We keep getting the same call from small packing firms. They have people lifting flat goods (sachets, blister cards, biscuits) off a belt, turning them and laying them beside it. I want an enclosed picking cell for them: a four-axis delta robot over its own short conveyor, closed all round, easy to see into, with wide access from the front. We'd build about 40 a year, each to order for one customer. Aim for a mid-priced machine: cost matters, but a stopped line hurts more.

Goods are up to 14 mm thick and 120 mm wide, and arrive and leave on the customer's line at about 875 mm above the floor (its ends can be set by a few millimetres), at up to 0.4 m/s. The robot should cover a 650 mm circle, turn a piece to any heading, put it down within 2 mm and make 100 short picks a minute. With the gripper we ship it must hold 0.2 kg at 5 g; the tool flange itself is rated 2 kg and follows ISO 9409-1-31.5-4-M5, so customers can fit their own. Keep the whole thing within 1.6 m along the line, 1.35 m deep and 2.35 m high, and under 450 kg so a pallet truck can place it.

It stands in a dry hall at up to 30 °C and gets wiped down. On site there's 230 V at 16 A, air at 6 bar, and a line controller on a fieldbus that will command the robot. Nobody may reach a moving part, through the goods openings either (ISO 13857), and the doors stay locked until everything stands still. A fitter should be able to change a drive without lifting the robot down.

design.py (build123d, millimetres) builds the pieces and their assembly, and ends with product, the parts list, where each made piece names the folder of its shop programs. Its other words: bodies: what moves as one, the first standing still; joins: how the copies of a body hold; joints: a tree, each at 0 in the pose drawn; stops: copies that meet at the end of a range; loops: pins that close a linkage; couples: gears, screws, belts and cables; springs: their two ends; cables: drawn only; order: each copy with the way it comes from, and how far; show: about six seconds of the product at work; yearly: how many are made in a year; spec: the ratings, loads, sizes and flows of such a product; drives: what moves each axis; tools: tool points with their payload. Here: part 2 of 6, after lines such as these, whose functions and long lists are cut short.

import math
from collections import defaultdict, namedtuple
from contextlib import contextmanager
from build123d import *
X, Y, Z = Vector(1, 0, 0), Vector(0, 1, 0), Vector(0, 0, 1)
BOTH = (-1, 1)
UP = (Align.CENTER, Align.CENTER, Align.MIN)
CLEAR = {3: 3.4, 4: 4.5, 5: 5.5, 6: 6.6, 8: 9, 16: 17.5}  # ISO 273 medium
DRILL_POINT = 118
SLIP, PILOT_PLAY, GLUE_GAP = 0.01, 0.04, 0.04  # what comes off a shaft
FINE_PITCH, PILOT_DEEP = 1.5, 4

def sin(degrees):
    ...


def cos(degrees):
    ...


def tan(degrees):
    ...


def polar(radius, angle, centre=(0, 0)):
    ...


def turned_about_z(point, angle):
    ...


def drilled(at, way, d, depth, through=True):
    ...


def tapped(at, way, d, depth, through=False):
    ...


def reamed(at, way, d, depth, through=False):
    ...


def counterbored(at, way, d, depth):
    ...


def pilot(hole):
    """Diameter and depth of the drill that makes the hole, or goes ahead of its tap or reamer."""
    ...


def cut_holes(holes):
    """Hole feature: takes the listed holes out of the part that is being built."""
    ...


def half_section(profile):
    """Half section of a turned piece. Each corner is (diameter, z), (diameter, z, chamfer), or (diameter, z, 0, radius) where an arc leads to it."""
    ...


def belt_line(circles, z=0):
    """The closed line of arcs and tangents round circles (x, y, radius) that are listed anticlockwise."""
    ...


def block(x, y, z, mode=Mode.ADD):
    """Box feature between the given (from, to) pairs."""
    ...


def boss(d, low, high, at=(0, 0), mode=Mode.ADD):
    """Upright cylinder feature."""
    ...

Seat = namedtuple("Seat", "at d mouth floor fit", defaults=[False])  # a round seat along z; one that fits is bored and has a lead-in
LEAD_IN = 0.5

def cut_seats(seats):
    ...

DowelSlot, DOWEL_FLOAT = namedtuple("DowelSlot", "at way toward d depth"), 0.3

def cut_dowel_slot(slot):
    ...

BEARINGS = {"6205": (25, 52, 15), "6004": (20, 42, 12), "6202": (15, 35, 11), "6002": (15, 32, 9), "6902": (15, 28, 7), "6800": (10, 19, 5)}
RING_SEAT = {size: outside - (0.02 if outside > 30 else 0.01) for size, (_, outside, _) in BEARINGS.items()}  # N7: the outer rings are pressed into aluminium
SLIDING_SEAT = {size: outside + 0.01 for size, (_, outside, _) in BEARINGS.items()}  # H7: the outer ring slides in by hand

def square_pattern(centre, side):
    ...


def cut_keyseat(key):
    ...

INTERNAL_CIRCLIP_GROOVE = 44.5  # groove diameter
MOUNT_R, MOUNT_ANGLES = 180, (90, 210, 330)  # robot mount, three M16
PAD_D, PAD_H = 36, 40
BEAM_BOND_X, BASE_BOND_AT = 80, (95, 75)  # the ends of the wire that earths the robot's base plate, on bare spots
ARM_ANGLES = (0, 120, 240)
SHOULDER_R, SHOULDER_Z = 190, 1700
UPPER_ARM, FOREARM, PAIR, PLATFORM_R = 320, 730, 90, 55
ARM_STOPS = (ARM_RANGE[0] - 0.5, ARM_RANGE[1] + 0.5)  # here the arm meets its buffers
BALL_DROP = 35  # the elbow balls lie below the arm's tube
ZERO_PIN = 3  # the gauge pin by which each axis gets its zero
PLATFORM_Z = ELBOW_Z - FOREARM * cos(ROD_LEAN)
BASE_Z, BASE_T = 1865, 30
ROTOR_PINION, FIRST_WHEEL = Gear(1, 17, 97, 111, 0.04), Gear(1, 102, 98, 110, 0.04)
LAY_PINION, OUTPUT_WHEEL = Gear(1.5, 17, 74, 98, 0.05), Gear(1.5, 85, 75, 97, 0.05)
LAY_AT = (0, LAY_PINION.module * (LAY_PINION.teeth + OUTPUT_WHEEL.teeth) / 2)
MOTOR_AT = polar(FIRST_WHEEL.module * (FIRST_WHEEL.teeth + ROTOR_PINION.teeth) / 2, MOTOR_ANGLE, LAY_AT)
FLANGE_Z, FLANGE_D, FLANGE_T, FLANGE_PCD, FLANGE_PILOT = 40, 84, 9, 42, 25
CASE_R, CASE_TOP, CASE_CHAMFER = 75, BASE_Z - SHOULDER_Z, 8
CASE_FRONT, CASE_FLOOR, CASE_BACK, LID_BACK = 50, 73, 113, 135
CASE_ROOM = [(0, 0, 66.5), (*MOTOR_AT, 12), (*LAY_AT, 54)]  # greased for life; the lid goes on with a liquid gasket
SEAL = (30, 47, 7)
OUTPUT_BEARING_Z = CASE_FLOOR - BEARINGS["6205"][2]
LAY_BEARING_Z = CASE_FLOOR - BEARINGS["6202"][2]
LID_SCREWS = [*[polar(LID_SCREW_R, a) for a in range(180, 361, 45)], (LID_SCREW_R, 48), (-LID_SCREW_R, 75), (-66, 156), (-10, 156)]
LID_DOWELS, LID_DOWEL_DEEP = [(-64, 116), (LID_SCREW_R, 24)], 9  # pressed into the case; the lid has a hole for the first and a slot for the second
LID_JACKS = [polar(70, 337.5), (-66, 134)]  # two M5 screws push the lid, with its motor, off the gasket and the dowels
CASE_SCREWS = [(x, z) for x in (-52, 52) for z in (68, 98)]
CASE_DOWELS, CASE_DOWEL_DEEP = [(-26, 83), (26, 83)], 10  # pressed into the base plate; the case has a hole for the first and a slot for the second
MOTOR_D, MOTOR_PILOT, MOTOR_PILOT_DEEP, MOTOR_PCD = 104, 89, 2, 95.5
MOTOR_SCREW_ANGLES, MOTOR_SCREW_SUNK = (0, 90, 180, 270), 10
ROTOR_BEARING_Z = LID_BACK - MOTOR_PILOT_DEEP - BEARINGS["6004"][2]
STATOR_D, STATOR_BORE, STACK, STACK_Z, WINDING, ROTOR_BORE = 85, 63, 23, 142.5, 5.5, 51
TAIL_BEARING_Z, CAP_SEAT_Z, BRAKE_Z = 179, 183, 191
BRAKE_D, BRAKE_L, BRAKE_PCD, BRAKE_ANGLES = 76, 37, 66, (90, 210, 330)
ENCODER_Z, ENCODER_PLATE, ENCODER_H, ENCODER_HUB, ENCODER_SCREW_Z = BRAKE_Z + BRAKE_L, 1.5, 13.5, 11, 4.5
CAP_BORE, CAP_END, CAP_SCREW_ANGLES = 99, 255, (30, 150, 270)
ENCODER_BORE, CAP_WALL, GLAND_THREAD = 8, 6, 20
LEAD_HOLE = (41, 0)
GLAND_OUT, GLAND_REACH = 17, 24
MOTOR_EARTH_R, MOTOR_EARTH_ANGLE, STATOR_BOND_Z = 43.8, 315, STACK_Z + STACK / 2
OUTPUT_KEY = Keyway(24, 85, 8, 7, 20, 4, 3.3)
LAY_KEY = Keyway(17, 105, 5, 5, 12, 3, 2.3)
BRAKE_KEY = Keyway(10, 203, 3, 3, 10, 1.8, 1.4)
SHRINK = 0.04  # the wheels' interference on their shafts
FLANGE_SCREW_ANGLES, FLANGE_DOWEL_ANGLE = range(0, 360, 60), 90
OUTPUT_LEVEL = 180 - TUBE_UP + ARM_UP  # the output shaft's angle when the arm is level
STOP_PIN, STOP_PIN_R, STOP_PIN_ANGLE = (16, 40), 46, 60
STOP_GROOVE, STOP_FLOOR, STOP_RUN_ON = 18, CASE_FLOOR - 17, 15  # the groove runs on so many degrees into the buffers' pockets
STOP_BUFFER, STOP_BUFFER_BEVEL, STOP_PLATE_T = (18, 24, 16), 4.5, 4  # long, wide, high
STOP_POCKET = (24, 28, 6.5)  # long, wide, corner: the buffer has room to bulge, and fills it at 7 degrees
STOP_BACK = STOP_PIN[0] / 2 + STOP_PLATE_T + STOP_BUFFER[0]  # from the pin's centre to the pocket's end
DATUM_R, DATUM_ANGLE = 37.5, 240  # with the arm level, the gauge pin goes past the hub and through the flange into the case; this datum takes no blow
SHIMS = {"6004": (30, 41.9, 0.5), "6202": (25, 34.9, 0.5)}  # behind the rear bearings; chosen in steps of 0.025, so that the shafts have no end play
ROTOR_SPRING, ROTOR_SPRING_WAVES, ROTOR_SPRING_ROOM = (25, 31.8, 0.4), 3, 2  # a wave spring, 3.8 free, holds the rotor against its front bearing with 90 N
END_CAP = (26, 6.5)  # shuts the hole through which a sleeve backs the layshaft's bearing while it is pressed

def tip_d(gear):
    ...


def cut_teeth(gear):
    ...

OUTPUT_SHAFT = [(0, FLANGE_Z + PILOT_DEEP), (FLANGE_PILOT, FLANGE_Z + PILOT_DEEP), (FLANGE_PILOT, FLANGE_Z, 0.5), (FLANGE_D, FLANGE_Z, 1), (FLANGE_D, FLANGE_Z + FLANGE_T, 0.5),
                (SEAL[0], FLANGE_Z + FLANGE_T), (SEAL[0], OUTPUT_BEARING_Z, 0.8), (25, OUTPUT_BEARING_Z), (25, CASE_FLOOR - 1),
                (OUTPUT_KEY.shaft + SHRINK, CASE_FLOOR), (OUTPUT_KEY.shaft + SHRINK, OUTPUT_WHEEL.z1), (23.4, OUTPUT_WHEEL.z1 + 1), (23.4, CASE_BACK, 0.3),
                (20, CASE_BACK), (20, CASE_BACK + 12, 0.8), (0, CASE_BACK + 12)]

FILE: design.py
OUTPUT_SHAFT_HOLES = [*[tapped((*polar(FLANGE_PCD / 2, a), FLANGE_Z), Z, 6, FLANGE_T, True) for a in FLANGE_SCREW_ANGLES],
                      reamed((*polar(FLANGE_PCD / 2, FLANGE_DOWEL_ANGLE), FLANGE_Z), Z, 5, FLANGE_T, True), reamed((*polar(DATUM_R, DATUM_ANGLE), FLANGE_Z), Z, ZERO_PIN, FLANGE_T, True)]


def make_output_shaft():
    with BuildPart() as shaft:
        revolve(half_section(OUTPUT_SHAFT), axis=Axis.Z)
        cut_keyseat(OUTPUT_KEY)
        cut_holes(OUTPUT_SHAFT_HOLES)
    return shaft.part


OUTPUT_WHEEL_BLANK = [(OUTPUT_KEY.shaft, CASE_FLOOR, 0.5), (31, CASE_FLOOR), (31, OUTPUT_WHEEL.z0), (tip_d(OUTPUT_WHEEL), OUTPUT_WHEEL.z0, 0.4),
                      (tip_d(OUTPUT_WHEEL), OUTPUT_WHEEL.z1, 0.4), (OUTPUT_KEY.shaft, OUTPUT_WHEEL.z1, 0.5)]
FIRST_WHEEL_BLANK = [(LAY_KEY.shaft, FIRST_WHEEL.z0, 0.5), (tip_d(FIRST_WHEEL), FIRST_WHEEL.z0, 0.3), (tip_d(FIRST_WHEEL), FIRST_WHEEL.z1, 0.3), (LAY_KEY.shaft, FIRST_WHEEL.z1, 0.5)]


def wheel_holes(gear):
    """Six lightening holes; in the output wheel the stop pin's seat takes the place of two."""
    pitch, width = gear.module * gear.teeth, gear.z1 - gear.z0
    seat = [reamed((*polar(STOP_PIN_R, STOP_PIN_ANGLE), gear.z1), -Z, STOP_PIN[0], width, True)] if gear == OUTPUT_WHEEL else []
    angles = [a for a in range(30, 360, 60) if not seat or abs(a - STOP_PIN_ANGLE) > 30]
    return seat + [drilled((*polar(round(0.29 * pitch), a), gear.z1), -Z, round(0.18 * pitch), width) for a in angles]


def make_wheel(gear, blank, key):
    with BuildPart() as wheel:
        revolve(half_section(blank), axis=Axis.Z)
        block((0, key.shaft / 2 + key.hub), (-key.width / 2, key.width / 2), (blank[0][1], gear.z1), Mode.SUBTRACT)
        cut_holes(wheel_holes(gear))
        cut_teeth(gear)
    return wheel.part


LAYSHAFT = [(0, LAY_BEARING_Z), (15, LAY_BEARING_Z, 0.6), (15, CASE_FLOOR), (20, CASE_FLOOR), (20, LAY_PINION.z0), (tip_d(LAY_PINION), LAY_PINION.z0, 0.4),
            (tip_d(LAY_PINION), LAY_PINION.z1, 0.4), (LAY_KEY.shaft + SHRINK, LAY_PINION.z1), (LAY_KEY.shaft + SHRINK, CASE_BACK, 0.3), (15, CASE_BACK), (15, CASE_BACK + 11, 0.6), (0, CASE_BACK + 11)]


def make_layshaft():
    with BuildPart() as shaft:
        revolve(half_section(LAYSHAFT), axis=Axis.Z)
        cut_keyseat(LAY_KEY)
        cut_teeth(LAY_PINION)
    return shaft.part


ROTOR_SEAT = (STACK_Z - 2, STACK_Z + STACK + 2)
ROTOR_END = ENCODER_Z + ENCODER_HUB
ROTOR_SHAFT = [(0, ROTOR_PINION.z0), (tip_d(ROTOR_PINION), ROTOR_PINION.z0, 0.4), (tip_d(ROTOR_PINION), ROTOR_PINION.z1), (14, ROTOR_PINION.z1), (14, ROTOR_BEARING_Z),
               (20, ROTOR_BEARING_Z), (20, ROTOR_BEARING_Z + 12), (26, ROTOR_BEARING_Z + 12), (26, ROTOR_SEAT[0] - 3), (54, ROTOR_SEAT[0] - 3, 0.5), (54, ROTOR_SEAT[0]),
               (ROTOR_BORE - GLUE_GAP, ROTOR_SEAT[0]), (ROTOR_BORE - GLUE_GAP, ROTOR_SEAT[1], 1), (20, ROTOR_SEAT[1]), (20, TAIL_BEARING_Z, 0.3), (15, TAIL_BEARING_Z), (15, TAIL_BEARING_Z + 10, 0.5),
               (BRAKE_KEY.shaft - SLIP, TAIL_BEARING_Z + 10), (BRAKE_KEY.shaft - SLIP, ENCODER_Z, 0.4), (ENCODER_BORE - SLIP, ENCODER_Z), (ENCODER_BORE - SLIP, ROTOR_END, 0.5), (0, ROTOR_END)]


def make_rotor_shaft():
    with BuildPart() as shaft:
        revolve(half_section(ROTOR_SHAFT), axis=Axis.Z)
        cut_keyseat(BRAKE_KEY)
        cut_teeth(ROTOR_PINION)
    return shaft.part


CASE_SEATS = [Seat((0, 0), RING_SEAT["6205"], CASE_FLOOR, OUTPUT_BEARING_Z, True), Seat((0, 0), SEAL[1], CASE_FRONT, OUTPUT_BEARING_Z, True),
              Seat(LAY_AT, RING_SEAT["6202"], CASE_FLOOR, LAY_BEARING_Z, True), Seat(LAY_AT, END_CAP[0], CASE_FRONT, LAY_BEARING_Z, True)]
CASE_DOWEL_HOLE_AT, CASE_DOWEL_SLOT_AT = ((x, CASE_TOP, z) for x, z in CASE_DOWELS)
CASE_HOLES = [*[tapped((*p, CASE_BACK), -Z, 4, 10) for p in LID_SCREWS], *[reamed((*p, CASE_BACK), -Z, 4, 8) for p in LID_DOWELS],
              *[tapped((x, CASE_TOP, z), -Y, 8, 18) for x, z in CASE_SCREWS], reamed(CASE_DOWEL_HOLE_AT, -Y, 6, CASE_DOWEL_DEEP),
              reamed((*polar(DATUM_R, OUTPUT_LEVEL + DATUM_ANGLE), CASE_FRONT), Z, ZERO_PIN, 8)]
CASE_SLOT = DowelSlot(CASE_DOWEL_SLOT_AT, -Y, CASE_DOWEL_HOLE_AT, 6, CASE_DOWEL_DEEP)


def case_outline():
    with BuildSketch(Plane.XY.offset(CASE_FRONT)) as outline:
        Circle(CASE_R)
        Rectangle(2 * CASE_R, CASE_TOP, align=(Align.CENTER, Align.MIN))
    return outline.sketch


STOP_ANGLES = [OUTPUT_LEVEL + STOP_PIN_ANGLE + stop for stop in ARM_STOPS]
STOP_PLACES = [Pos(*polar(STOP_PIN_R, a), STOP_FLOOR) * Rot(0, 0, a + 90 * s) for s, a in zip(BOTH, STOP_ANGLES)]  # under the pin as it meets each buffer; it runs on along x


def stop_groove():
    with BuildSketch(Plane.XY.offset(STOP_FLOOR)) as groove:
        SlotArc(Edge.make_circle(STOP_PIN_R, start_angle=STOP_ANGLES[0] - STOP_RUN_ON, end_angle=STOP_ANGLES[1] + STOP_RUN_ON), STOP_GROOVE)
    return groove.sketch


def stop_pocket(place):
    with BuildSketch(Plane(place)) as pocket:
        with Locations((STOP_BACK, 0)):
            RectangleRounded(*STOP_POCKET, align=(Align.MAX, Align.CENTER))
    return pocket.sketch


def stop_buffer_section():
    (long, wide, _), bevel = STOP_BUFFER, STOP_BUFFER_BEVEL
    with BuildSketch(Plane.YZ) as section:
        Rectangle(long, wide, align=(Align.MAX, Align.CENTER))
        chamfer(section.vertices().group_by(Axis.X)[-1], bevel)
    return section.sketch


def make_stop_buffer():
    with BuildPart() as buffer:
        extrude(stop_buffer_section(), amount=STOP_BUFFER[2], dir=X)
    return buffer.part


def make_gear_case():
    with BuildPart() as case:
        extrude(case_outline(), amount=CASE_BACK - CASE_FRONT)
        chamfer(case.edges().group_by(Axis.Z)[0].sort_by(Axis.Y)[:-1], CASE_CHAMFER)
        extrude(Face(belt_line(CASE_ROOM, CASE_FLOOR)), amount=CASE_BACK - CASE_FLOOR, dir=Z, mode=Mode.SUBTRACT)
        extrude(stop_groove(), amount=CASE_FLOOR - STOP_FLOOR, dir=Z, mode=Mode.SUBTRACT)
        for place in STOP_PLACES:
            extrude(stop_pocket(place), amount=CASE_FLOOR - STOP_FLOOR, dir=Z, mode=Mode.SUBTRACT)
        cut_seats(CASE_SEATS)
        cut_holes(CASE_HOLES)
        cut_dowel_slot(CASE_SLOT)
    return case.part


LID_OUTLINE = [(0, 0, CASE_R), (*MOTOR_AT, 54), (3 - CASE_R, CASE_TOP - 3.4, 3)]
OUTPUT_SEAT_Z, LAY_SEAT_Z = (CASE_BACK + BEARINGS[size][2] + SHIMS[size][2] for size in ("6004", "6202"))
# The rotor's seat runs through the lid, so that all three seats and the dowels' hole and slot are cut from the joint face; a circlip, DIN 472, is its shoulder.
ROTOR_NOSE_SEAT, ROTOR_CIRCLIP_SLOT = Seat(MOTOR_AT, RING_SEAT["6004"], CASE_BACK, LID_BACK - MOTOR_PILOT_DEEP, True), 1.85
LID_SEATS = [Seat((0, 0), SLIDING_SEAT["6004"], CASE_BACK, OUTPUT_SEAT_Z, True), Seat((0, 0), 32, OUTPUT_SEAT_Z, OUTPUT_SEAT_Z + 1),
             Seat(LAY_AT, SLIDING_SEAT["6202"], CASE_BACK, LAY_SEAT_Z, True), Seat(LAY_AT, 26, LAY_SEAT_Z, LAY_SEAT_Z + 1),
             ROTOR_NOSE_SEAT, Seat(MOTOR_AT, MOTOR_PILOT, LID_BACK, ROTOR_NOSE_SEAT.floor, True)]
MOTOR_SCREWS = [polar(MOTOR_PCD / 2, a, MOTOR_AT) for a in MOTOR_SCREW_ANGLES]
LID_HOLES = [*[drilled((*p, CASE_BACK), Z, CLEAR[4], LID_BACK - CASE_BACK) for p in LID_SCREWS + MOTOR_SCREWS],
             *[counterbored((*p, CASE_BACK), Z, 8, MOTOR_SCREW_SUNK) for p in MOTOR_SCREWS], reamed((*LID_DOWELS[0], CASE_BACK), Z, 4, LID_DOWEL_DEEP)]
LID_SLOT = DowelSlot((*LID_DOWELS[1], CASE_BACK), Z, (*LID_DOWELS[0], CASE_BACK), 4, LID_DOWEL_DEEP)
LID_JACK_HOLES = [tapped((*p, LID_BACK), -Z, 5, LID_BACK - CASE_BACK, True) for p in LID_JACKS]


def make_gear_lid():
    with BuildPart() as lid:
        extrude(Face(belt_line(LID_OUTLINE, CASE_BACK)), amount=LID_BACK - CASE_BACK, dir=Z)
        cut_seats(LID_SEATS)
        with Locations(Plane((*MOTOR_AT, ROTOR_NOSE_SEAT.floor), z_dir=-Z)):
            Cone(ROTOR_NOSE_SEAT.d / 2 + LEAD_IN, ROTOR_NOSE_SEAT.d / 2, LEAD_IN, align=UP, mode=Mode.SUBTRACT)
        boss(INTERNAL_CIRCLIP_GROOVE, ROTOR_BEARING_Z - ROTOR_CIRCLIP_SLOT, ROTOR_BEARING_Z, MOTOR_AT, Mode.SUBTRACT)
        cut_holes(LID_HOLES + LID_JACK_HOLES)
        cut_dowel_slot(LID_SLOT)
    return lid.part


TAIL_SEAT_Z = TAIL_BEARING_Z + BEARINGS["6002"][2] + ROTOR_SPRING_ROOM
MOTOR_HOUSING = [(STATOR_D + 0.05, LID_BACK - 1.8, 0.4), (MOTOR_PILOT - PILOT_PLAY, LID_BACK - 1.8, 0.3), (MOTOR_PILOT - PILOT_PLAY, LID_BACK), (MOTOR_D, LID_BACK, 0.5), (MOTOR_D, CAP_SEAT_Z, 0.5),
                 (CAP_BORE - 0.1, CAP_SEAT_Z), (CAP_BORE - 0.1, BRAKE_Z, 0.8), (24, BRAKE_Z), (24, TAIL_SEAT_Z), (SLIDING_SEAT["6002"], TAIL_SEAT_Z), (SLIDING_SEAT["6002"], TAIL_BEARING_Z, 0.5),
                 (82.6, TAIL_BEARING_Z), (82.6, STACK_Z + STACK), (STATOR_D + 0.05, STACK_Z + STACK)]
CAP_SCREW_Z = (CAP_SEAT_Z + BRAKE_Z) / 2
MOTOR_HOUSING_HOLES = [*[tapped((*polar(MOTOR_PCD / 2, a), LID_BACK), Z, 4, 10) for a in MOTOR_SCREW_ANGLES],
                       *[tapped((*polar(BRAKE_PCD / 2, a), BRAKE_Z), -Z, 4, BRAKE_Z - TAIL_BEARING_Z, True) for a in BRAKE_ANGLES],
                       *[tapped((*polar(CAP_BORE / 2, a), CAP_SCREW_Z), (*polar(-1, a), 0), 4, 7) for a in CAP_SCREW_ANGLES],
                       tapped((*polar(MOTOR_EARTH_R, MOTOR_EARTH_ANGLE), BRAKE_Z), -Z, 4, 8), tapped((-MOTOR_D / 2, 0, STATOR_BOND_Z), X, 4, 10, True),
                       drilled((*LEAD_HOLE, BRAKE_Z), -Z, 10, BRAKE_Z - TAIL_BEARING_Z + 5, False)]


def make_motor_housing():
    with BuildPart() as housing:
        revolve(half_section(MOTOR_HOUSING), axis=Axis.Z)
        cut_holes(MOTOR_HOUSING_HOLES)
    return housing.part


MOTOR_CAP = [(CAP_BORE, CAP_SEAT_Z, 0.5), (MOTOR_D, CAP_SEAT_Z, 0.5), (MOTOR_D, CAP_END - 23), (58, CAP_END), (GLAND_THREAD, CAP_END), (GLAND_THREAD, CAP_END - CAP_WALL), (63, CAP_END - CAP_WALL), (CAP_BORE, CAP_END - 24)]
MOTOR_CAP_HOLES = [drilled((*polar(MOTOR_D / 2, a), CAP_SCREW_Z), (*polar(-1, a), 0), CLEAR[4], 3) for a in CAP_SCREW_ANGLES]


def make_motor_cap():
    with BuildPart() as cap:  # the M20 x 1.5 thread in its end takes the gland
        revolve(half_section(MOTOR_CAP), axis=Axis.Z)
        cut_holes(MOTOR_CAP_HOLES)
    return cap.part


def make_stator():
    with BuildPart() as stack:
        revolve(half_section([(STATOR_BORE, 0), (STATOR_D, 0), (STATOR_D, STACK), (STATOR_BORE, STACK)]), axis=Axis.Z)
        with PolarLocations(STATOR_BORE / 2, 18):
            Box(2.4, 1.2, STACK, align=UP, mode=Mode.SUBTRACT)
    return stack.part


def make_windings():
    with BuildPart() as windings:
        for near, far in ((0, -WINDING), (STACK, STACK + WINDING)):
            revolve(half_section([(65.6, near), (80.6, near), (80.6, far, 1.6), (65.6, far, 1.6)]), axis=Axis.Z)
    return windings.part


def make_rotor():
    outside = STATOR_BORE - 1.2
    with BuildPart() as rotor:
        revolve(half_section([(ROTOR_BORE, -2), (outside, -2), (outside, STACK + 2), (ROTOR_BORE, STACK + 2)]), axis=Axis.Z)
        with PolarLocations(outside / 2, 20):
            Box(5.9, 0.5, 4 * STACK, mode=Mode.SUBTRACT)
    return rotor.part


def make_brake():
    with BuildPart() as brake:
        boss(BRAKE_D, 0, 5)
        revolve(half_section([(0, 10.65), (BRAKE_D - 1, 10.65), (BRAKE_D - 1, 14.5), (BRAKE_D, 14.5), (BRAKE_D, BRAKE_L, 0.8), (0, BRAKE_L)]), axis=Axis.Z)
        for a in BRAKE_ANGLES:
            boss(7, 4, 12, polar(BRAKE_PCD / 2, a))
            boss(4.3, 0, BRAKE_L, polar(BRAKE_PCD / 2, a), Mode.SUBTRACT)
        boss(19, 0, BRAKE_L, mode=Mode.SUBTRACT)
    return brake.part


def make_brake_disc():
    with BuildPart() as disc:
        boss(57, 5.05, 10.55)
        boss(18, 5.05, 19)
        boss(BRAKE_KEY.shaft, 5, 19, mode=Mode.SUBTRACT)
        block((0, BRAKE_KEY.shaft / 2 + BRAKE_KEY.hub), (-BRAKE_KEY.width / 2, BRAKE_KEY.width / 2), (5, 19), Mode.SUBTRACT)
    return disc.part


def make_encoder():
    with BuildPart() as encoder:  # it has no bearing: an air gap lies all round the hub and its disc
        revolve(half_section([(18, 0), (BRAKE_D - 2, 0), (BRAKE_D - 2, ENCODER_PLATE), (36, ENCODER_PLATE), (36, ENCODER_H, 1), (0, ENCODER_H), (0, ENCODER_HUB + 1), (18, ENCODER_HUB + 1),
                              (18, 11), (30, 11), (30, 7), (18, 7)]), axis=Axis.Z)
        for a in BRAKE_ANGLES:
            boss(4.3, 0, ENCODER_PLATE, polar(BRAKE_PCD / 2, a), Mode.SUBTRACT)
        cut_holes([drilled((0, 0, ENCODER_SCREW_Z), X, CLEAR[3], 19)])
    return encoder.part


def make_encoder_hub():
    with BuildPart() as hub:
        revolve(half_section([(ENCODER_BORE, 0), (16, 0), (16, 8), (28, 8), (28, 10), (16, 10), (16, ENCODER_HUB), (ENCODER_BORE, ENCODER_HUB)]), axis=Axis.Z)
        cut_holes([tapped((0, 0, ENCODER_SCREW_Z), X, 3, 8, True)])
    return hub.part


def make_shaft_seal():
    bore, outside, width = SEAL
    with BuildPart() as seal:
        revolve(half_section([(bore + 3, 0), (outside, 0, 0.6), (outside, width, 0.6), (outside - 4.5, width), (outside - 4.5, 2), (bore + 4.2, 2), (bore + 5, 6.6), (bore + 3.2, 6.6), (bore, 5), (bore + 3, 2)]), axis=Axis.Z)
    return seal.part


def make_end_cap():
    outside, width = END_CAP
    with BuildPart() as cap:
        revolve(half_section([(0, 0), (outside, 0, 0.5), (outside, width, 0.6), (outside - 4, width), (outside - 4, 2), (0, 2)]), axis=Axis.Z)
    return cap.part


def make_rotor_spring():
    bore, outside, thickness = ROTOR_SPRING
    height = ROTOR_SPRING_ROOM + 0.2
    with BuildPart() as spring:
        for a in range(0, 360, 10):
            with BuildSketch(Plane.XZ.rotated((0, 0, a))):
                with Locations(((bore + outside) / 4, ((height - thickness) * sin(ROTOR_SPRING_WAVES * a) - height) / 2)):
                    Rectangle((outside - bore) / 2, thickness)
        loft()
    return spring.part


def make_motor_gland():
    with BuildPart() as gland:
        revolve(half_section([(14, -6), (20, -6), (20, 0), (25, 0), (25, 3), (22, 3), (22, GLAND_OUT + 12, 3), (0, GLAND_OUT + 12), (0, 10), (14, 10)]), axis=Axis.Z)
        with BuildSketch(Plane.XZ):
            with Locations((0, GLAND_OUT)):
                Circle(10)
        extrude(amount=-GLAND_REACH)
    return gland.part


# Each motor's lead ends in a contact insert, which clips into a socket on top of the base plate: the robot is unplugged from above, with its lower cover on.
SOCKET_D, SOCKET_FLANGE, SOCKET_FLANGE_T, SOCKET_SCREWS, SOCKET_TAIL = 20, 26, 2.5, 19.8, 10
PLUG_START, PLUG_THREAD, PLUG_L = 8, 10, 52


def make_motor_socket():
    with BuildPart() as socket:
        with BuildSketch():
            RectangleRounded(SOCKET_FLANGE, SOCKET_FLANGE, 3)
            with GridLocations(SOCKET_SCREWS, SOCKET_SCREWS, 2, 2):
                Circle(CLEAR[3] / 2, mode=Mode.SUBTRACT)
        extrude(amount=SOCKET_FLANGE_T)
        boss(SOCKET_D - 0.4, -SOCKET_TAIL, 0)
        boss(SOCKET_D, 0, PLUG_START + PLUG_THREAD)
    return socket.part


def make_motor_plug():
    with BuildPart() as plug:
        revolve(half_section([(20, 0), (26, 0, 1), (26, 20, 1), (22, 20), (22, 42), (17, PLUG_L), (0, PLUG_L), (0, 10), (20, 10)]), axis=Axis.Z)
    return plug.part


# ------------------------------------------------------------------------ base plate and covers
# Places are (r, t): out along an arm, and along its shoulder axis. A lobe's section is the line round five circles (r, t, radius).
LOBE = {1894: [(244.5, 72, 40.8), (186, 140, 93.2), (131, 276, 63.5), (84, 192, 42.5), (99, 62.6, 31.4)],
        1865: [(243, 72, 40), (186, 140, 92), (132, 270, 62), (86, 190, 41), (101, 63, 31)],
        1836: [(241.5, 72, 39.2), (186, 140, 90.8), (133, 264, 60), (89, 188, 39.5), (103, 63.4, 30.6)],
        1807: [(240, 72, 38.4), (186, 140, 89.5), (135, 255, 57), (94, 186, 38), (106, 63.4, 29.8)],
        1778: [(239, 72, 37.6), (187, 140, 87), (140, 242, 52), (103, 180, 36), (111, 63, 28.6)],
        1749: [(238.5, 72, 36.8), (192.5, 138, 81), (151, 222, 43), (116, 165, 32), (119, 62, 26.8)],
        1720: [(237.5, 72, 35.6), (201.5, 133, 69), (162, 200, 35), (127, 150, 28), (128, 62, 26)],
        1691: [(236.5, 72, 34.4), (212.5, 128, 56), (172, 180, 30), (133, 140, 25), (134, 62.6, 25.6)],
        1662: [(230, 72, 33), (216, 123, 46), (180, 167, 26), (141, 136, 23), (141, 63, 24.4)],
        1637: [(216, 72.5, 30.5), (211, 122, 35), (186, 157, 21), (154, 133, 19), (154, 64, 22)],
        1618: [(199, 75, 25), (200, 123, 23), (189, 148, 15), (171, 129, 13), (171, 67, 17)],
        1607: [(190, 80, 13), (193, 122, 10), (189, 139, 7), (183, 124, 6), (183, 75, 8)]}
LOBE_CREASE, COVER_WALL, COVER_GAP, BAND_PROUD = 1749, 2.5, 0.5, 1
BOWL_TOP_R, BOWL_R, BOWL_Z, BOWL_CORNER, BOWL_BLEND, BOWL_OPENING = 215, 155, 1760, 20, 8, 160
WINDOW_D, DRAIN_AT, DRAIN_D, DRAIN_ANGLE, DRAIN_DIP = FLANGE_D + 6, (213, 221, 1733), 8, 55, 28
POST_D, POST_H, POST_ANGLE, POST_SCREW_Z = 14, 22, 35, 1850
POST_AT = polar(LOBE[BASE_Z][1][2] - COVER_WALL - POST_D / 2 - 1.2, POST_ANGLE, LOBE[BASE_Z][1])
POST_SCREW_AT = polar(LOBE[BASE_Z][1][2] - 0.4, POST_ANGLE, LOBE[BASE_Z][1])
HOSE_INLET_Z, HOSE_INLET_ANGLE, HOSE_INLET_DIP, HOSE_INLET_D = 1836, 110, 18, 14
HOSE_INLET = Vector(*polar(LOBE[HOSE_INLET_Z][2][2], HOSE_INLET_ANGLE, LOBE[HOSE_INLET_Z][2]), HOSE_INLET_Z)
HOSE_INLET_WAY = Vector(*polar(cos(HOSE_INLET_DIP), HOSE_INLET_ANGLE), -sin(HOSE_INLET_DIP))
HOSE_OUTLET = (125, 12, BOWL_Z)  # where the hose leaves the bowl, to wind round the underside of an arm's hub
PLUG_AT = (SHOULDER_R - MOTOR_AT[0], CAP_END + GLAND_OUT)
STANDOFFS, STANDOFF_H = [(158, 40), (211, 230)], 35
TOP_COVER_WALL = 2.5
GEARBOX_FLOOR, GEARBOX_PILOT, GEARBOX_PCD = 8, 40, 52  # planetary gearbox, size 60
DIAGONALS = (45, 135, 225, 315)


def lobe_body(wall):
    """Two lofts that meet in the crease over the nose; a wall moves each section in and up."""
    shifts = {min(LOBE): (0.3 * wall, wall), max(LOBE): (0.95 * wall, 0)}
    section = lambda z, inward, up: belt_line([(r, t, radius - inward) for r, t, radius in LOBE[z]], z - BASE_Z + up)
    sections = [section(z, *shifts.get(z, (0.95 * wall, 0.5 * wall))) for z in LOBE]
    crease = list(LOBE).index(LOBE_CREASE)
    return Part() + [Solid.make_loft(wires) for wires in (sections[:crease + 1], sections[crease:])]


def lower_cover_body(wall, above):
    """The cover's outside, or with wall the room in it; above carries its sides on past the rim."""
    floor, top, slope = BOWL_Z - BASE_Z + wall, max(LOBE) - BASE_Z, (BOWL_TOP_R - BOWL_R) / (BASE_Z - BOWL_Z)
    radius = lambda z: BOWL_TOP_R + slope * z - wall * math.hypot(1, slope)
    lobe = lobe_body(wall)
    with BuildPart() as body:
        with BuildSketch(Plane.XZ) as bowl:
            Polygon((0, floor), (radius(floor), floor), (radius(top), top), (0, top), align=None)
            fillet(bowl.vertices().group_by(Axis.Y)[0].sort_by(Axis.X)[-1], BOWL_CORNER - wall)
        revolve(axis=Axis.Z)
        with PolarLocations(0, 3):
            add(lobe)
        on_lobes = body.faces().filter_by(GeomType.BSPLINE).edges()
        on_bowl = body.faces().filter_by(GeomType.BSPLINE, reverse=True).filter_by_position(Axis.Z, floor - 1, top - 1).edges()
        fillet([edge for edge in on_bowl if edge in on_lobes], BOWL_BLEND + wall)
        split(bisect_by=Plane.XY.offset(above), keep=Keep.BOTTOM)
    return body.part


def on_arm(k, hole):
    """A hole given in an arm's r, t and height, in the lower cover's own frame."""
    return hole._replace(at=hole.at.rotate(Axis.Z, ARM_ANGLES[k - 1]) - Z * BASE_Z, way=hole.way.rotate(Axis.Z, ARM_ANGLES[k - 1]))


LOWER_COVER_HOLES = [*[on_arm(k, hole) for k in (1, 2, 3) for hole in (drilled((SHOULDER_R, 32, SHOULDER_Z), Y, WINDOW_D, 13),
                                                                       drilled((*POST_SCREW_AT, POST_SCREW_Z), (*polar(-1, POST_ANGLE), 0), CLEAR[4], 4),
                                                                       drilled(DRAIN_AT, (*polar(-cos(DRAIN_DIP), DRAIN_ANGLE), sin(DRAIN_DIP)), DRAIN_D, 14))],
                     on_arm(3, drilled(HOSE_INLET + HOSE_INLET_WAY, -HOSE_INLET_WAY, HOSE_INLET_D, 5)),
                     on_arm(1, drilled(HOSE_OUTLET, Z, HOSE_INLET_D, 5))]


def make_lower_cover():
    with BuildPart() as cover:
        add(lower_cover_body(0, -COVER_GAP))
        add(lower_cover_body(COVER_WALL, 1), mode=Mode.SUBTRACT)
        boss(BOWL_OPENING, BOWL_Z - BASE_Z - 1, 0, mode=Mode.SUBTRACT)
        cut_holes(LOWER_COVER_HOLES)
    return cover.part

def base_outline(grow, z=0):
    """The three lobes on the round middle."""
    with BuildSketch(Plane.XY.offset(z)) as outline:
        Circle(BOWL_TOP_R + grow)
        with PolarLocations(0, 3):
            add(Face(belt_line([(r, t, radius + grow) for r, t, radius in LOBE[BASE_Z]])))
        fillet([v for v in outline.vertices() if abs(math.hypot(v.X, v.Y) - BOWL_TOP_R - grow) < 0.01 and abs(v.Y) > 0.01], 15 - grow)
    return outline.sketch


def on_each_arm(points):
    return [turned_about_z(p, a) for a in ARM_ANGLES for p in points]


BASE_POCKET, BASE_POCKET_DEEP = ((130, 186), (120, 104), 15), 22
# A fan in each pocket draws air in at the bowl's opening and past the motor; it leaves by the top cover's openings
MOTOR_FAN, MOTOR_FAN_SCREWS, MOTOR_FAN_AT, POCKET_FLOOR = 60, 50, (104, 186), BASE_T - BASE_POCKET_DEEP
BASE_SEATS = [Seat((0, 0), 64, BASE_T, GEARBOX_FLOOR), Seat((0, 0), GEARBOX_PILOT, GEARBOX_FLOOR, 0, True), *[Seat(p, SOCKET_D, BASE_T, 0) for p in on_each_arm([PLUG_AT])],
              *[Seat(p, MOTOR_FAN - 3, POCKET_FLOOR, 0) for p in on_each_arm([MOTOR_FAN_AT])]]
BASE_CASE_SCREWS = [(SHOULDER_R - x, z) for x, z in CASE_SCREWS]
CASE_SCREW_SUNK = 10
BASE_DOWELS, BASE_DOWEL_OUT = [(SHOULDER_R - x, z) for x, z in CASE_DOWELS], CASE_DOWEL_DEEP - 1
BASE_HOLES = [*[tapped((*polar(MOUNT_R, a), BASE_T), -Z, 16, BASE_T, True) for a in MOUNT_ANGLES],
              *[drilled((*p, BASE_T), -Z, CLEAR[8], BASE_T) for p in on_each_arm(BASE_CASE_SCREWS)],
              *[counterbored((*p, BASE_T), -Z, 15, CASE_SCREW_SUNK) for p in on_each_arm(BASE_CASE_SCREWS)],
              *[reamed((*p, BASE_T), -Z, 6, BASE_T, True) for p in on_each_arm(BASE_DOWELS)],
              *[drilled((*p, BASE_T), -Z, CLEAR[5], BASE_T) for p in on_each_arm([POST_AT])],
              *[tapped((*p, BASE_T), -Z, 5, 12) for p in on_each_arm(STANDOFFS)],
              *[tapped((*p, BASE_T), -Z, 3, 8) for p in on_each_arm(square_pattern(PLUG_AT, SOCKET_SCREWS))], tapped((*BASE_BOND_AT, BASE_T), -Z, 4, 10),
              *[tapped((*p, POCKET_FLOOR), -Z, 4, POCKET_FLOOR, True) for p in on_each_arm(square_pattern(MOTOR_FAN_AT, MOTOR_FAN_SCREWS))],
              *[drilled((*polar(GEARBOX_PCD / 2, a), GEARBOX_FLOOR), -Z, CLEAR[5], GEARBOX_FLOOR) for a in DIAGONALS]]


def base_pockets():
    centre, size, corner = BASE_POCKET
    with BuildSketch(Plane.XY.offset(BASE_T)) as pockets:
        with PolarLocations(0, 3):
            with Locations(centre):
                RectangleRounded(*size, corner)
    return pockets.sketch


def make_base_plate():
    with BuildPart() as plate:
        extrude(base_outline(BAND_PROUD), amount=BASE_T)
        extrude(base_pockets(), amount=-BASE_POCKET_DEEP, mode=Mode.SUBTRACT)
        cut_seats(BASE_SEATS)
        cut_holes(BASE_HOLES)
    return plate.part


TOP_COVER_DRAFT, TOP_COVER_EDGE = 3, 4
TOP_COVER_H = STANDOFF_H + TOP_COVER_WALL
TOP_COVER_OPENINGS = [((0, 0), 96), *[(polar(MOUNT_R, a), PAD_D + 14) for a in MOUNT_ANGLES]]
TOP_COVER_HOLES = [drilled((*p, TOP_COVER_H), -Z, 6, TOP_COVER_WALL) for p in on_each_arm(STANDOFFS)]
# A hatch in each lobe's top opens fan, plug and the gear unit's four screws. Its two screws lie clear of the beams, and it slides out under them, along its arm
HATCH_OPENING = [(84, 68, 16), (242, 68, 16), (242, 100, 16), (*PLUG_AT, 32), (86, 208, 16)]
HATCH_T, HATCH_LAP, HATCH_EAR, HATCH_SLOT = 1, 6, 8, 32  # the slot passes the plug and the fan's air


def top_cover_body(wall, below):
    """The cover's outside, or with wall the room in it; below carries its sides on downward."""
    inset = -BAND_PROUD - TOP_COVER_WALL * bool(wall) / cos(TOP_COVER_DRAFT)
    height = TOP_COVER_H - wall
    with BuildPart() as body:
        loft([base_outline(inset - z * tan(TOP_COVER_DRAFT), z) for z in (-below, height)], ruled=True)
        fillet(body.edges().group_by(Axis.Z)[-1], TOP_COVER_EDGE + TOP_COVER_WALL - wall)
    return body.part


def make_top_cover():
    with BuildPart() as cover:
        add(top_cover_body(0, -COVER_GAP))
        add(top_cover_body(TOP_COVER_WALL, 1), mode=Mode.SUBTRACT)
        for at, d in TOP_COVER_OPENINGS:
            boss(d, STANDOFF_H - 1, TOP_COVER_H, at, Mode.SUBTRACT)
        with BuildSketch(Plane.XY.offset(STANDOFF_H - 1)):
            with PolarLocations(0, 3):
                add(Face(belt_line(HATCH_OPENING)))
        extrude(amount=TOP_COVER_WALL + 1, mode=Mode.SUBTRACT)
        cut_holes(TOP_COVER_HOLES)
    return cover.part


def make_cover_hatch():
    rim, ears = [(r, t, radius + HATCH_LAP) for r, t, radius in HATCH_OPENING], [(*at, HATCH_EAR) for at in STANDOFFS]
    with BuildPart() as hatch:
        with BuildSketch():
            add(Face(belt_line([rim[0], ears[0], *rim[1:3], ears[1], *rim[3:]])))
            with Locations((PLUG_AT[0] - HATCH_SLOT, PLUG_AT[1])):
                SlotCenterToCenter(2 * HATCH_SLOT, HATCH_SLOT, mode=Mode.SUBTRACT)
            with Locations(*STANDOFFS):
                Circle(CLEAR[5] / 2, mode=Mode.SUBTRACT)
        extrude(amount=HATCH_T)
    return hatch.part


COVER_POST_HOLES = [tapped((0, 0, 0), -Z, 5, 7.5), tapped((POST_D / 2, 0, POST_SCREW_Z - BASE_Z), -X, 4, POST_D, True)]


def make_cover_post():
    with BuildPart() as post:
        boss(POST_D, -POST_H, 0)
        cut_holes(COVER_POST_HOLES)
    return post.part


def make_standoff(d, across, height, stud):
    with BuildPart() as standoff:
        with BuildSketch():
            RegularPolygon(across / 2, 6, major_radius=False)
        extrude(amount=height)
        boss(d, -stud, 0)
        boss(d, height - 2 * d, height, mode=Mode.SUBTRACT)
    return standoff.part


# ------------------------------------------------------------------------ upper arm
# Its pieces have z along the tube from the shoulder axis, y along that axis, and x toward the elbow balls below the tube.
HUB_D, HUB_W, SLEEVE_END, SPIGOT_END = 66, 62, 64, 104
ARM_TUBE_D, ARM_TUBE_WALL, ARM_TUBE_END = 56, 2, 330
BALL_ALONG = math.sqrt(UPPER_ARM ** 2 - BALL_DROP ** 2)
SPIGOT_D = ARM_TUBE_D - 2 * ARM_TUBE_WALL - 0.2  # bonded
HUB_POCKET, HUB_WALL, HUB_HOLLOW, HUB_HOLLOW_FLOOR = 55, 22, 44, 46
HUB_PILOT_H = 3
HUB_TURNED = [(0, -HUB_D), (2 * HUB_D, -HUB_D), (2 * HUB_D, HUB_D / 2 - 2), (HUB_W + 30, HUB_D / 2 - 2), (HUB_W, HUB_D / 2 + 13), (HUB_W, SLEEVE_END, 1), (SPIGOT_D, SLEEVE_END), (SPIGOT_D, SPIGOT_END, 1),
              (HUB_HOLLOW, SPIGOT_END), (HUB_HOLLOW, HUB_HOLLOW_FLOOR), (0, HUB_HOLLOW_FLOOR)]
HUB_SCREWS = [polar(FLANGE_PCD / 2, a) for a in FLANGE_SCREW_ANGLES]  # (along the tube, toward the balls)
HUB_DOWEL = polar(FLANGE_PCD / 2, FLANGE_DOWEL_ANGLE)
HUB_HOLES = [*[drilled((x, FLANGE_Z, z), -Y, CLEAR[6], HUB_WALL) for z, x in HUB_SCREWS], reamed((HUB_DOWEL[1], FLANGE_Z, HUB_DOWEL[0]), -Y, 5, 9)]
HUB_SIDE_SCREW = tapped((0, -HUB_W / 2 - 1, 39), Y, 4, 9)


def hub_outline():
    """The hub as it is milled, seen along the shoulder axis: u along the tube."""
    with BuildSketch(Plane.ZX) as outline:
        Circle(HUB_D / 2)
        Rectangle(SPIGOT_END + 1, HUB_D, align=(Align.MIN, Align.CENTER))
    return outline.sketch


def make_arm_hub():
    with BuildPart() as hub:
        extrude(hub_outline(), amount=HUB_W / 2 + 1, both=True)
        with BuildSketch(Plane.ZX):
            Circle(HUB_D / 2 - 1)
        extrude(amount=FLANGE_Z)
        with BuildSketch(Plane.ZX):
            Circle((FLANGE_PILOT - PILOT_PLAY) / 2)
        extrude(amount=FLANGE_Z + HUB_PILOT_H)
        revolve(half_section(HUB_TURNED), axis=Axis.Z, mode=Mode.INTERSECT)
        with BuildSketch(Plane.ZX.offset(FLANGE_Z - HUB_WALL)):
            Circle(HUB_POCKET / 2)
        extrude(amount=-HUB_W, mode=Mode.SUBTRACT)
        with Locations(Plane.ZX.offset(-HUB_W / 2 - 1)):
            Cone(HUB_POCKET / 2 + LEAD_IN, HUB_POCKET / 2, LEAD_IN, align=UP, mode=Mode.SUBTRACT)
        cut_holes([*HUB_HOLES, HUB_SIDE_SCREW])
    return hub.part


HUB_CAP_H, HUB_CAP_FLOOR = 7, -3
CAP_SPIGOT, CAP_RING, CAP_RING_Z, CAP_GROOVE = HUB_POCKET - 0.2, (52, 1.5), 3.5, 52.6  # an O-ring holds the cap in the hub
HUB_CAP = [(0, -HUB_CAP_H), (HUB_W, -HUB_CAP_H, 2), (HUB_W, 0), (CAP_SPIGOT, 0), (CAP_SPIGOT, CAP_RING_Z - 1), (CAP_GROOVE, CAP_RING_Z - 1), (CAP_GROOVE, CAP_RING_Z + 1), (CAP_SPIGOT, CAP_RING_Z + 1),
           (CAP_SPIGOT, 7, 0.8), (HUB_POCKET - 6, 7), (HUB_POCKET - 6, HUB_CAP_FLOOR), (0, HUB_CAP_FLOOR)]


def make_hub_cap():
    with BuildPart() as cap:
        revolve(half_section(HUB_CAP), axis=Axis.Z)
    return cap.part


SADDLE_SCREWS = (BALL_ALONG, BALL_ALONG - 22)
ARM_TUBE_HOLES = [drilled((ARM_TUBE_D / 2, 0, z), -X, CLEAR[5], 3) for z in SADDLE_SCREWS]


def make_arm_tube():
    with BuildPart() as tube:
        boss(ARM_TUBE_D, SLEEVE_END, ARM_TUBE_END)
        boss(ARM_TUBE_D - 2 * ARM_TUBE_WALL, SLEEVE_END, ARM_TUBE_END, mode=Mode.SUBTRACT)
        cut_holes(ARM_TUBE_HOLES)
    return tube.part


PLUG_HOLLOW, PLUG_DEEP = 36, 44
ELBOW_PLUG = [(0, ARM_TUBE_END), (PLUG_HOLLOW, ARM_TUBE_END), (PLUG_HOLLOW, ARM_TUBE_END - PLUG_DEEP), (SPIGOT_D, ARM_TUBE_END - PLUG_DEEP, 1), (SPIGOT_D, ARM_TUBE_END), (ARM_TUBE_D, ARM_TUBE_END, 0.5),
              (ARM_TUBE_D, ARM_TUBE_END + 6), (ARM_TUBE_D - 16, ARM_TUBE_END + 14, 0, -8), (0, ARM_TUBE_END + 14)]
ELBOW_PLUG_HOLES = [tapped((SPIGOT_D / 2, 0, z), -X, 5, 8.2, True) for z in SADDLE_SCREWS]


def make_elbow_plug():
    with BuildPart() as plug:
        revolve(half_section(ELBOW_PLUG), axis=Axis.Z)
        cut_holes(ELBOW_PLUG_HOLES)
    return plug.part


BALL_D, STUD_REACH, STUD_THREAD = 16, 21, 11
STUD_FACE = PAIR / 2 - STUD_REACH
SADDLE_R, SADDLE_CHEEK, SADDLE_SEAT = 11, 16, 37
SADDLE_OUTLINE = [(BALL_ALONG - 34, SADDLE_CHEEK + 3, 3), (BALL_ALONG + 11, SADDLE_CHEEK + 3, 3), (BALL_ALONG, BALL_DROP, SADDLE_R), (BALL_ALONG - 28, SADDLE_SEAT - 3, 5)]
SADDLE_HOLES = [*[tapped((BALL_DROP, s * STUD_FACE, BALL_ALONG), Y * -s, 8, STUD_THREAD + 1.5) for s in BOTH],
                *[h for z in SADDLE_SCREWS for h in (counterbored((BALL_DROP + SADDLE_R, 0, z), -X, 9.5, BALL_DROP + SADDLE_R - SADDLE_SEAT),
                                                     drilled((SADDLE_SEAT, 0, z), -X, CLEAR[5], SADDLE_SEAT - ARM_TUBE_D / 2 + 1))]]


def make_elbow_saddle():
    with BuildPart() as saddle:
        extrude(Plane.ZX * Face(belt_line(SADDLE_OUTLINE)), amount=STUD_FACE, both=True)
        boss(ARM_TUBE_D, 0, 2 * UPPER_ARM, mode=Mode.SUBTRACT)
        cut_holes(SADDLE_HOLES)
    return saddle.part


# ------------------------------------------------------------------------ ball joints and forearms
STUD_BALL, STUD_NECK, STUD_COLLAR, STUD_COLLAR_H, STUD_FLATS = BALL_D - 0.04, 8, 13, 4, 11  # a rod's 560 N at peak torque is 145 MPa in the neck
NECK_FILLET = 1.5
NECK_Z = STUD_REACH - math.sqrt((STUD_BALL / 2 + NECK_FILLET) ** 2 - (STUD_NECK / 2 + NECK_FILLET) ** 2)
BALL_ROOT = STUD_BALL / (STUD_BALL + 2 * NECK_FILLET)  # where the fillet meets the ball, as a part of the way between their centres
BALL_STUD = [(0, -STUD_THREAD), (8, -STUD_THREAD, 0.9), (8, -2), (6.2, -2), (6.2, 0), (STUD_COLLAR, 0), (STUD_COLLAR, STUD_COLLAR_H), (STUD_NECK, 8), (STUD_NECK, NECK_Z),
             ((STUD_NECK + 2 * NECK_FILLET) * BALL_ROOT, STUD_REACH + (NECK_Z - STUD_REACH) * BALL_ROOT, 0, NECK_FILLET),
             (STUD_BALL, STUD_REACH, 0, -STUD_BALL / 2), (0, STUD_REACH + STUD_BALL / 2, 0, -STUD_BALL / 2)]


def make_ball_stud():
    with BuildPart() as stud:
        revolve(half_section(BALL_STUD), axis=Axis.Z)
        for s in BOTH:
            block((s * STUD_FLATS / 2, s * STUD_COLLAR), (-STUD_COLLAR, STUD_COLLAR), (0, NECK_Z), Mode.SUBTRACT)
    return stud.part


ROD_D, ROD_BORE = 12, 10
CUP_D, CUP_NECK, CUP_SHANK, CUP_END, CUP_SPIGOT = 26, 11, 14, 54, 24
SPRING_AT, SPRING_D, SPRING_WIRE = 40, 12, 1.8
ANCHOR_THREAD, ANCHOR_EYE = 7, 4
LINER_D, LINER_DEEP, LINER_PRESS = 20, 4.4, 0.1
LINER_LIP = 2  # the seat is a full half ball and runs on straight past the equator, so that no force along the rod cams the cup off
CUP_NECK_Z = math.sqrt(CUP_D ** 2 - CUP_NECK ** 2) / 2
BALL_CUP = [(0, -CUP_D / 2), (CUP_D, 0, 0, -CUP_D / 2), (CUP_NECK, CUP_NECK_Z, 0, -CUP_D / 2), (CUP_NECK, 19), (CUP_SHANK, 22), (CUP_SHANK, CUP_END, 0.8),
            (ROD_BORE - 0.15, CUP_END), (ROD_BORE - 0.15, CUP_END + CUP_SPIGOT, 0.8), (0, CUP_END + CUP_SPIGOT)]
LINER_SEAT = reamed((LINER_LIP, 0, 0), -X, LINER_D, LINER_LIP + LINER_DEEP)
BALL_CUP_HOLES = [LINER_SEAT, drilled((0, 0, 0), -X, 4.2, CUP_D / 2)]  # the small one is for pushing out a worn liner
ANCHOR_HOLE = tapped((CUP_SHANK / 2, 0, SPRING_AT), -X, 4, ANCHOR_THREAD + 1)


def make_ball_cup():
    with BuildPart() as cup:  # the spring pulls on its open side, and so keeps the rod from turning
        revolve(half_section(BALL_CUP), axis=Axis.Z)
        block((LINER_LIP, CUP_D), (-CUP_D, CUP_D), (-CUP_D, CUP_D / 2), Mode.SUBTRACT)
        cut_holes([*BALL_CUP_HOLES, ANCHOR_HOLE])
    return cup.part


def on_seat_cone(d):
    """The corner of that diameter on the cone that the drill leaves in the cup."""
    drill, depth = pilot(LINER_SEAT)
    return d, LINER_LIP - depth - (drill - d) / 2 / tan(DRILL_POINT / 2)


LINER_TIP = on_seat_cone(5)
CUP_LINER = [(LINER_D + LINER_PRESS, LINER_LIP), (LINER_D + LINER_PRESS, 0.6 - LINER_DEEP), on_seat_cone(LINER_D - 1), LINER_TIP, (0, LINER_TIP[1]), (0, -BALL_D / 2),
             (BALL_D, 0, 0, -BALL_D / 2), (BALL_D, LINER_LIP, LEAD_IN)]


def make_cup_liner():
    with BuildPart() as liner:  # in use the ball presses it onto its cone
        revolve(half_section(CUP_LINER), axis=Axis.Z)
    return liner.part


def make_forearm_rod():
    with BuildPart() as rod:
        boss(ROD_D, CUP_END, FOREARM - CUP_END)
        boss(ROD_BORE, CUP_END, FOREARM - CUP_END, mode=Mode.SUBTRACT)
    return rod.part


def make_spring_anchor():
    with BuildPart() as anchor:
        revolve(half_section([(0, -ANCHOR_THREAD), (4, -ANCHOR_THREAD, 0.4), (4, ANCHOR_EYE + 3, 0.4), (0, ANCHOR_EYE + 3)]), axis=Axis.Z)
        for s in BOTH:
            block((-2, 2), (s, s * 2), (1, ANCHOR_EYE + 3), Mode.SUBTRACT)
        cut_holes([drilled((0, 2, ANCHOR_EYE), -Y, SPRING_WIRE + 0.4, 4)])
    return anchor.part


SPRING_FITTED, SPRING_FREE, SPRING_COILS = PAIR - CUP_SHANK - 2 * ANCHOR_EYE, 53, 21  # 72 N; a blow from the side still prises the cups off their balls


def make_rod_spring():
    with BuildPart() as spring:
        boss(SPRING_D, 0, SPRING_FITTED)
        boss(SPRING_D - 2 * SPRING_WIRE, 0, SPRING_FITTED, mode=Mode.SUBTRACT)
    return spring.part


HOSE_D = 8


def make_hose_clip(d, bore):
    """A strap round a tube of diameter d, with an eye beside it on x."""
    with BuildPart() as clip:
        with BuildSketch():
            Circle(d / 2 + 1)
            with Locations((d / 2 + 1 + HOSE_D / 2, 0)):
                Circle(HOSE_D / 2 + 1.2)
                Circle(bore / 2, mode=Mode.SUBTRACT)
            Circle(d / 2, mode=Mode.SUBTRACT)
        extrude(amount=4, both=True)
    return clip.part


# ------------------------------------------------------------------------ platform and tool; z = 0 is the plane of the balls
PLATFORM_TOP, PLATFORM_BOTTOM, LUG_R, LUG_CHAMFER = 10, -12, 66, 5
UPPER_BEARING_Z, LOWER_BEARING_Z = -2, -32
HOUSING_SCREW_R, HOUSING_D, HOUSING_RIM, HOUSING_PILOT = 56, 126, 3, 24
PLATFORM_SEATS = [Seat((0, 0), RING_SEAT["6902"], PLATFORM_TOP, UPPER_BEARING_Z, True), Seat((0, 0), HOUSING_PILOT, PLATFORM_BOTTOM, UPPER_BEARING_Z, True)]
PLATFORM_HOLES = [*[tapped((*turned_about_z((PLATFORM_R, s * STUD_FACE), a), 0), (*polar(-s, a + 90), 0), 8, STUD_THREAD + 1.5) for a in ARM_ANGLES for s in BOTH],
                  *[tapped((*polar(HOUSING_SCREW_R, a), PLATFORM_BOTTOM), Z, 5, 11) for a in ARM_ANGLES],
                  *[drilled((*polar(33, a), PLATFORM_TOP), -Z, 24, PLATFORM_TOP - PLATFORM_BOTTOM) for a in ARM_ANGLES]]


def platform_outline():
    with BuildSketch(Plane.XY.offset(PLATFORM_BOTTOM)) as outline:
        with PolarLocations(0, 3):
            Rectangle(LUG_R, 2 * STUD_FACE, align=(Align.MIN, Align.CENTER))
        fillet([v for v in outline.vertices() if math.hypot(v.X, v.Y) < PLATFORM_R], 25)
    return outline.sketch


def make_platform():
    with BuildPart() as platform:
        extrude(platform_outline(), amount=PLATFORM_TOP - PLATFORM_BOTTOM)
        chamfer([e for e in platform.edges().group_by(Axis.Z)[-1] if math.hypot(e.center().X, e.center().Y) > LUG_R - 1], LUG_CHAMFER)
        cut_seats(PLATFORM_SEATS)
        cut_holes(PLATFORM_HOLES)
    return platform.part


HOUSING_FACE = PLATFORM_BOTTOM - HOUSING_RIM
ZERO_AT = (-17, 0)  # a gauge pin, pushed up through the tool's flanges into the housing, gives the fourth axis its zero
HOUSING_ZERO_HOLE = reamed((*ZERO_AT, LOWER_BEARING_Z - 1), Z, ZERO_PIN, 6)
SPINDLE_HOUSING = [(RING_SEAT["6902"], LOWER_BEARING_Z - 1, 0.5), (46, LOWER_BEARING_Z - 1, 1), (46, -26), (96, HOUSING_FACE), (HOUSING_D, HOUSING_FACE, 1), (HOUSING_D, PLATFORM_BOTTOM),
                   (HOUSING_PILOT - 0.03, PLATFORM_BOTTOM), (HOUSING_PILOT - 0.03, PLATFORM_BOTTOM + 3, 0.4), (20, PLATFORM_BOTTOM + 3), (20, LOWER_BEARING_Z + 7), (RING_SEAT["6902"], LOWER_BEARING_Z + 7)]
SPINDLE_HOUSING_HOLES = [*[drilled((*polar(HOUSING_SCREW_R, a), PLATFORM_BOTTOM), -Z, CLEAR[5], HOUSING_RIM) for a in ARM_ANGLES],
                         *[drilled((*polar(44, a + 60), PLATFORM_BOTTOM), -Z, 25, 12) for a in ARM_ANGLES]]


def make_spindle_housing():
    with BuildPart() as housing:
        revolve(half_section(SPINDLE_HOUSING), axis=Axis.Z)
        cut_holes([*SPINDLE_HOUSING_HOLES, HOUSING_ZERO_HOLE])
    return housing.part


JOINT_D, JOINT_L, JOINT_BORE, JOINT_DEEP, JOINT_PIN = 20, 24, 10, 11, 18.5  # universal joint, DIN 808, 20 x 48
CROSS_PIN, TRUNNION = 4, 5
JOINT_STUB = JOINT_BORE - 0.02
LOWER_CROSS, UPPER_CROSS_Z = 32, 1806
LOWER_CROSS_Z = PLATFORM_Z + LOWER_CROSS
TOOL_FLANGE_D, TOOL_FACE, TOOL_PCD, TOOL_PILOT = 40, -47, 31.5, 20  # ISO 9409-1-31.5-4-M5
CIRCLIP_Z = UPPER_BEARING_Z + 7
SPINDLE = [(0, TOOL_FACE + PILOT_DEEP), (TOOL_PILOT, TOOL_FACE + PILOT_DEEP), (TOOL_PILOT, TOOL_FACE, 0.4), (TOOL_FLANGE_D, TOOL_FACE, 0.4), (TOOL_FLANGE_D, TOOL_FACE + 12, 0.6), (19, TOOL_FACE + 12), (19, LOWER_BEARING_Z),
           (15, LOWER_BEARING_Z), (15, CIRCLIP_Z), (14.3, CIRCLIP_Z), (14.3, CIRCLIP_Z + 1.1), (15, CIRCLIP_Z + 1.1), (15, LOWER_CROSS - JOINT_L, 0.4),
           (JOINT_STUB, LOWER_CROSS - JOINT_L), (JOINT_STUB, LOWER_CROSS - JOINT_L + JOINT_DEEP - 0.5, 0.5), (0, LOWER_CROSS - JOINT_L + JOINT_DEEP - 0.5)]


def cross_pin_hole(z, along=X):
    return drilled(Z * z + along * JOINT_BORE / 2, -along, CROSS_PIN, JOINT_BORE)


SPINDLE_HOLES = [*[tapped((*polar(TOOL_PCD / 2, a), TOOL_FACE), Z, 5, 12, True) for a in DIAGONALS], reamed((TOOL_PCD / 2, 0, TOOL_FACE), Z, 5, 6),
                 reamed((*ZERO_AT, TOOL_FACE), Z, ZERO_PIN, 12, True), cross_pin_hole(LOWER_CROSS - JOINT_PIN)]


def make_tool_spindle():
    with BuildPart() as spindle:
        revolve(half_section(SPINDLE), axis=Axis.Z)
        cut_holes(SPINDLE_HOLES)
    return spindle.part


STEM_FLANGE, STEM_D = TOOL_FACE - 8, 50  # wider than the robot's flange, to seat the screws' heads
COLLAR_TOP, COLLAR_BOTTOM, COLLAR_D, COLLAR_BORE = -73, -90, 30, 20
NUT_TOP, NUT_BOTTOM, HOLDER_BOTTOM, CUP_LIP = -108, -131, -149, -188
O_RINGS, O_RING, PORT_HEIGHT, PORT_ANGLE, COLLAR_SCREW_Z = (-75.5, -84.5), (17.5, 1.5), -80, -25, -87.6
AIRWAY, TOOL_THREAD, THREAD_L, G_EIGHTH, G_EIGHTH_PITCH = 6, 16, 11, 9.73, 0.907  # M16 x 1.5; G1/8
STEM_SEAT = COLLAR_BORE - 0.06
TOOL_STEM = [(0, TOOL_FACE + 3), (TOOL_PILOT - 0.03, TOOL_FACE + 3, 0.5), (TOOL_PILOT - 0.03, TOOL_FACE), (STEM_D, TOOL_FACE, 0.4), (STEM_D, STEM_FLANGE, 0.6), (21, STEM_FLANGE), (21, COLLAR_TOP), (STEM_SEAT, COLLAR_TOP),
             *[p for z in O_RINGS for p in ((STEM_SEAT, z + 1), (17.6, z + 1), (17.6, z - 1), (STEM_SEAT, z - 1))],
             (STEM_SEAT, NUT_TOP, 0.8), (13.8, NUT_TOP), (13.8, NUT_TOP - 3), (TOOL_THREAD, NUT_TOP - 3), (TOOL_THREAD, NUT_TOP - THREAD_L, 1), (0, NUT_TOP - THREAD_L)]
PORT_WAY = Vector(*polar(1, PORT_ANGLE), 0)
STEM_AIRWAY = drilled((0, 0, NUT_TOP - THREAD_L), Z, AIRWAY, PORT_HEIGHT - NUT_TOP + 14, False)
TOOL_STEM_HOLES = [*[drilled((*polar(TOOL_PCD / 2, a), TOOL_FACE), -Z, CLEAR[5], 8) for a in DIAGONALS],
                   drilled((*ZERO_AT, TOOL_FACE), -Z, CLEAR[ZERO_PIN], 8), drilled(Z * PORT_HEIGHT + PORT_WAY * COLLAR_BORE / 2, -PORT_WAY, 4, 8.5)]
STEM_SLOT = DowelSlot((TOOL_PCD / 2, 0, TOOL_FACE), -Z, (0, 0, TOOL_FACE), 5, TOOL_FACE - STEM_FLANGE)  # the pilot centres the stem


def make_tool_stem():
    with BuildPart() as stem:
        revolve(half_section(TOOL_STEM), axis=Axis.Z)
        cut_holes([STEM_AIRWAY, *TOOL_STEM_HOLES])
        cut_dowel_slot(STEM_SLOT)
    return stem.part


INLET_COLLAR = [(COLLAR_BORE, COLLAR_BOTTOM, 0.3), (COLLAR_D, COLLAR_BOTTOM, 1), (COLLAR_D, COLLAR_TOP, 1), (COLLAR_BORE, COLLAR_TOP, 0.3)]
INLET_COLLAR_HOLES = [tapped(Z * PORT_HEIGHT + PORT_WAY * COLLAR_D / 2, -PORT_WAY, 5, 5.5, True), tapped(Z * COLLAR_SCREW_Z - PORT_WAY * COLLAR_D / 2, PORT_WAY, 3, 5.3, True)]


def make_inlet_collar():
    with BuildPart() as collar:
        revolve(half_section(INLET_COLLAR), axis=Axis.Z)
        cut_holes(INLET_COLLAR_HOLES)
    return collar.part


COUPLING_NUT = [(TOOL_THREAD, NUT_BOTTOM), (27, NUT_BOTTOM, 1.5), (27, NUT_TOP, 1.5), (TOOL_THREAD, NUT_TOP)]


def make_coupling_nut():
    with BuildPart() as nut:
        revolve(half_section(COUPLING_NUT), axis=Axis.Z)
    return nut.part
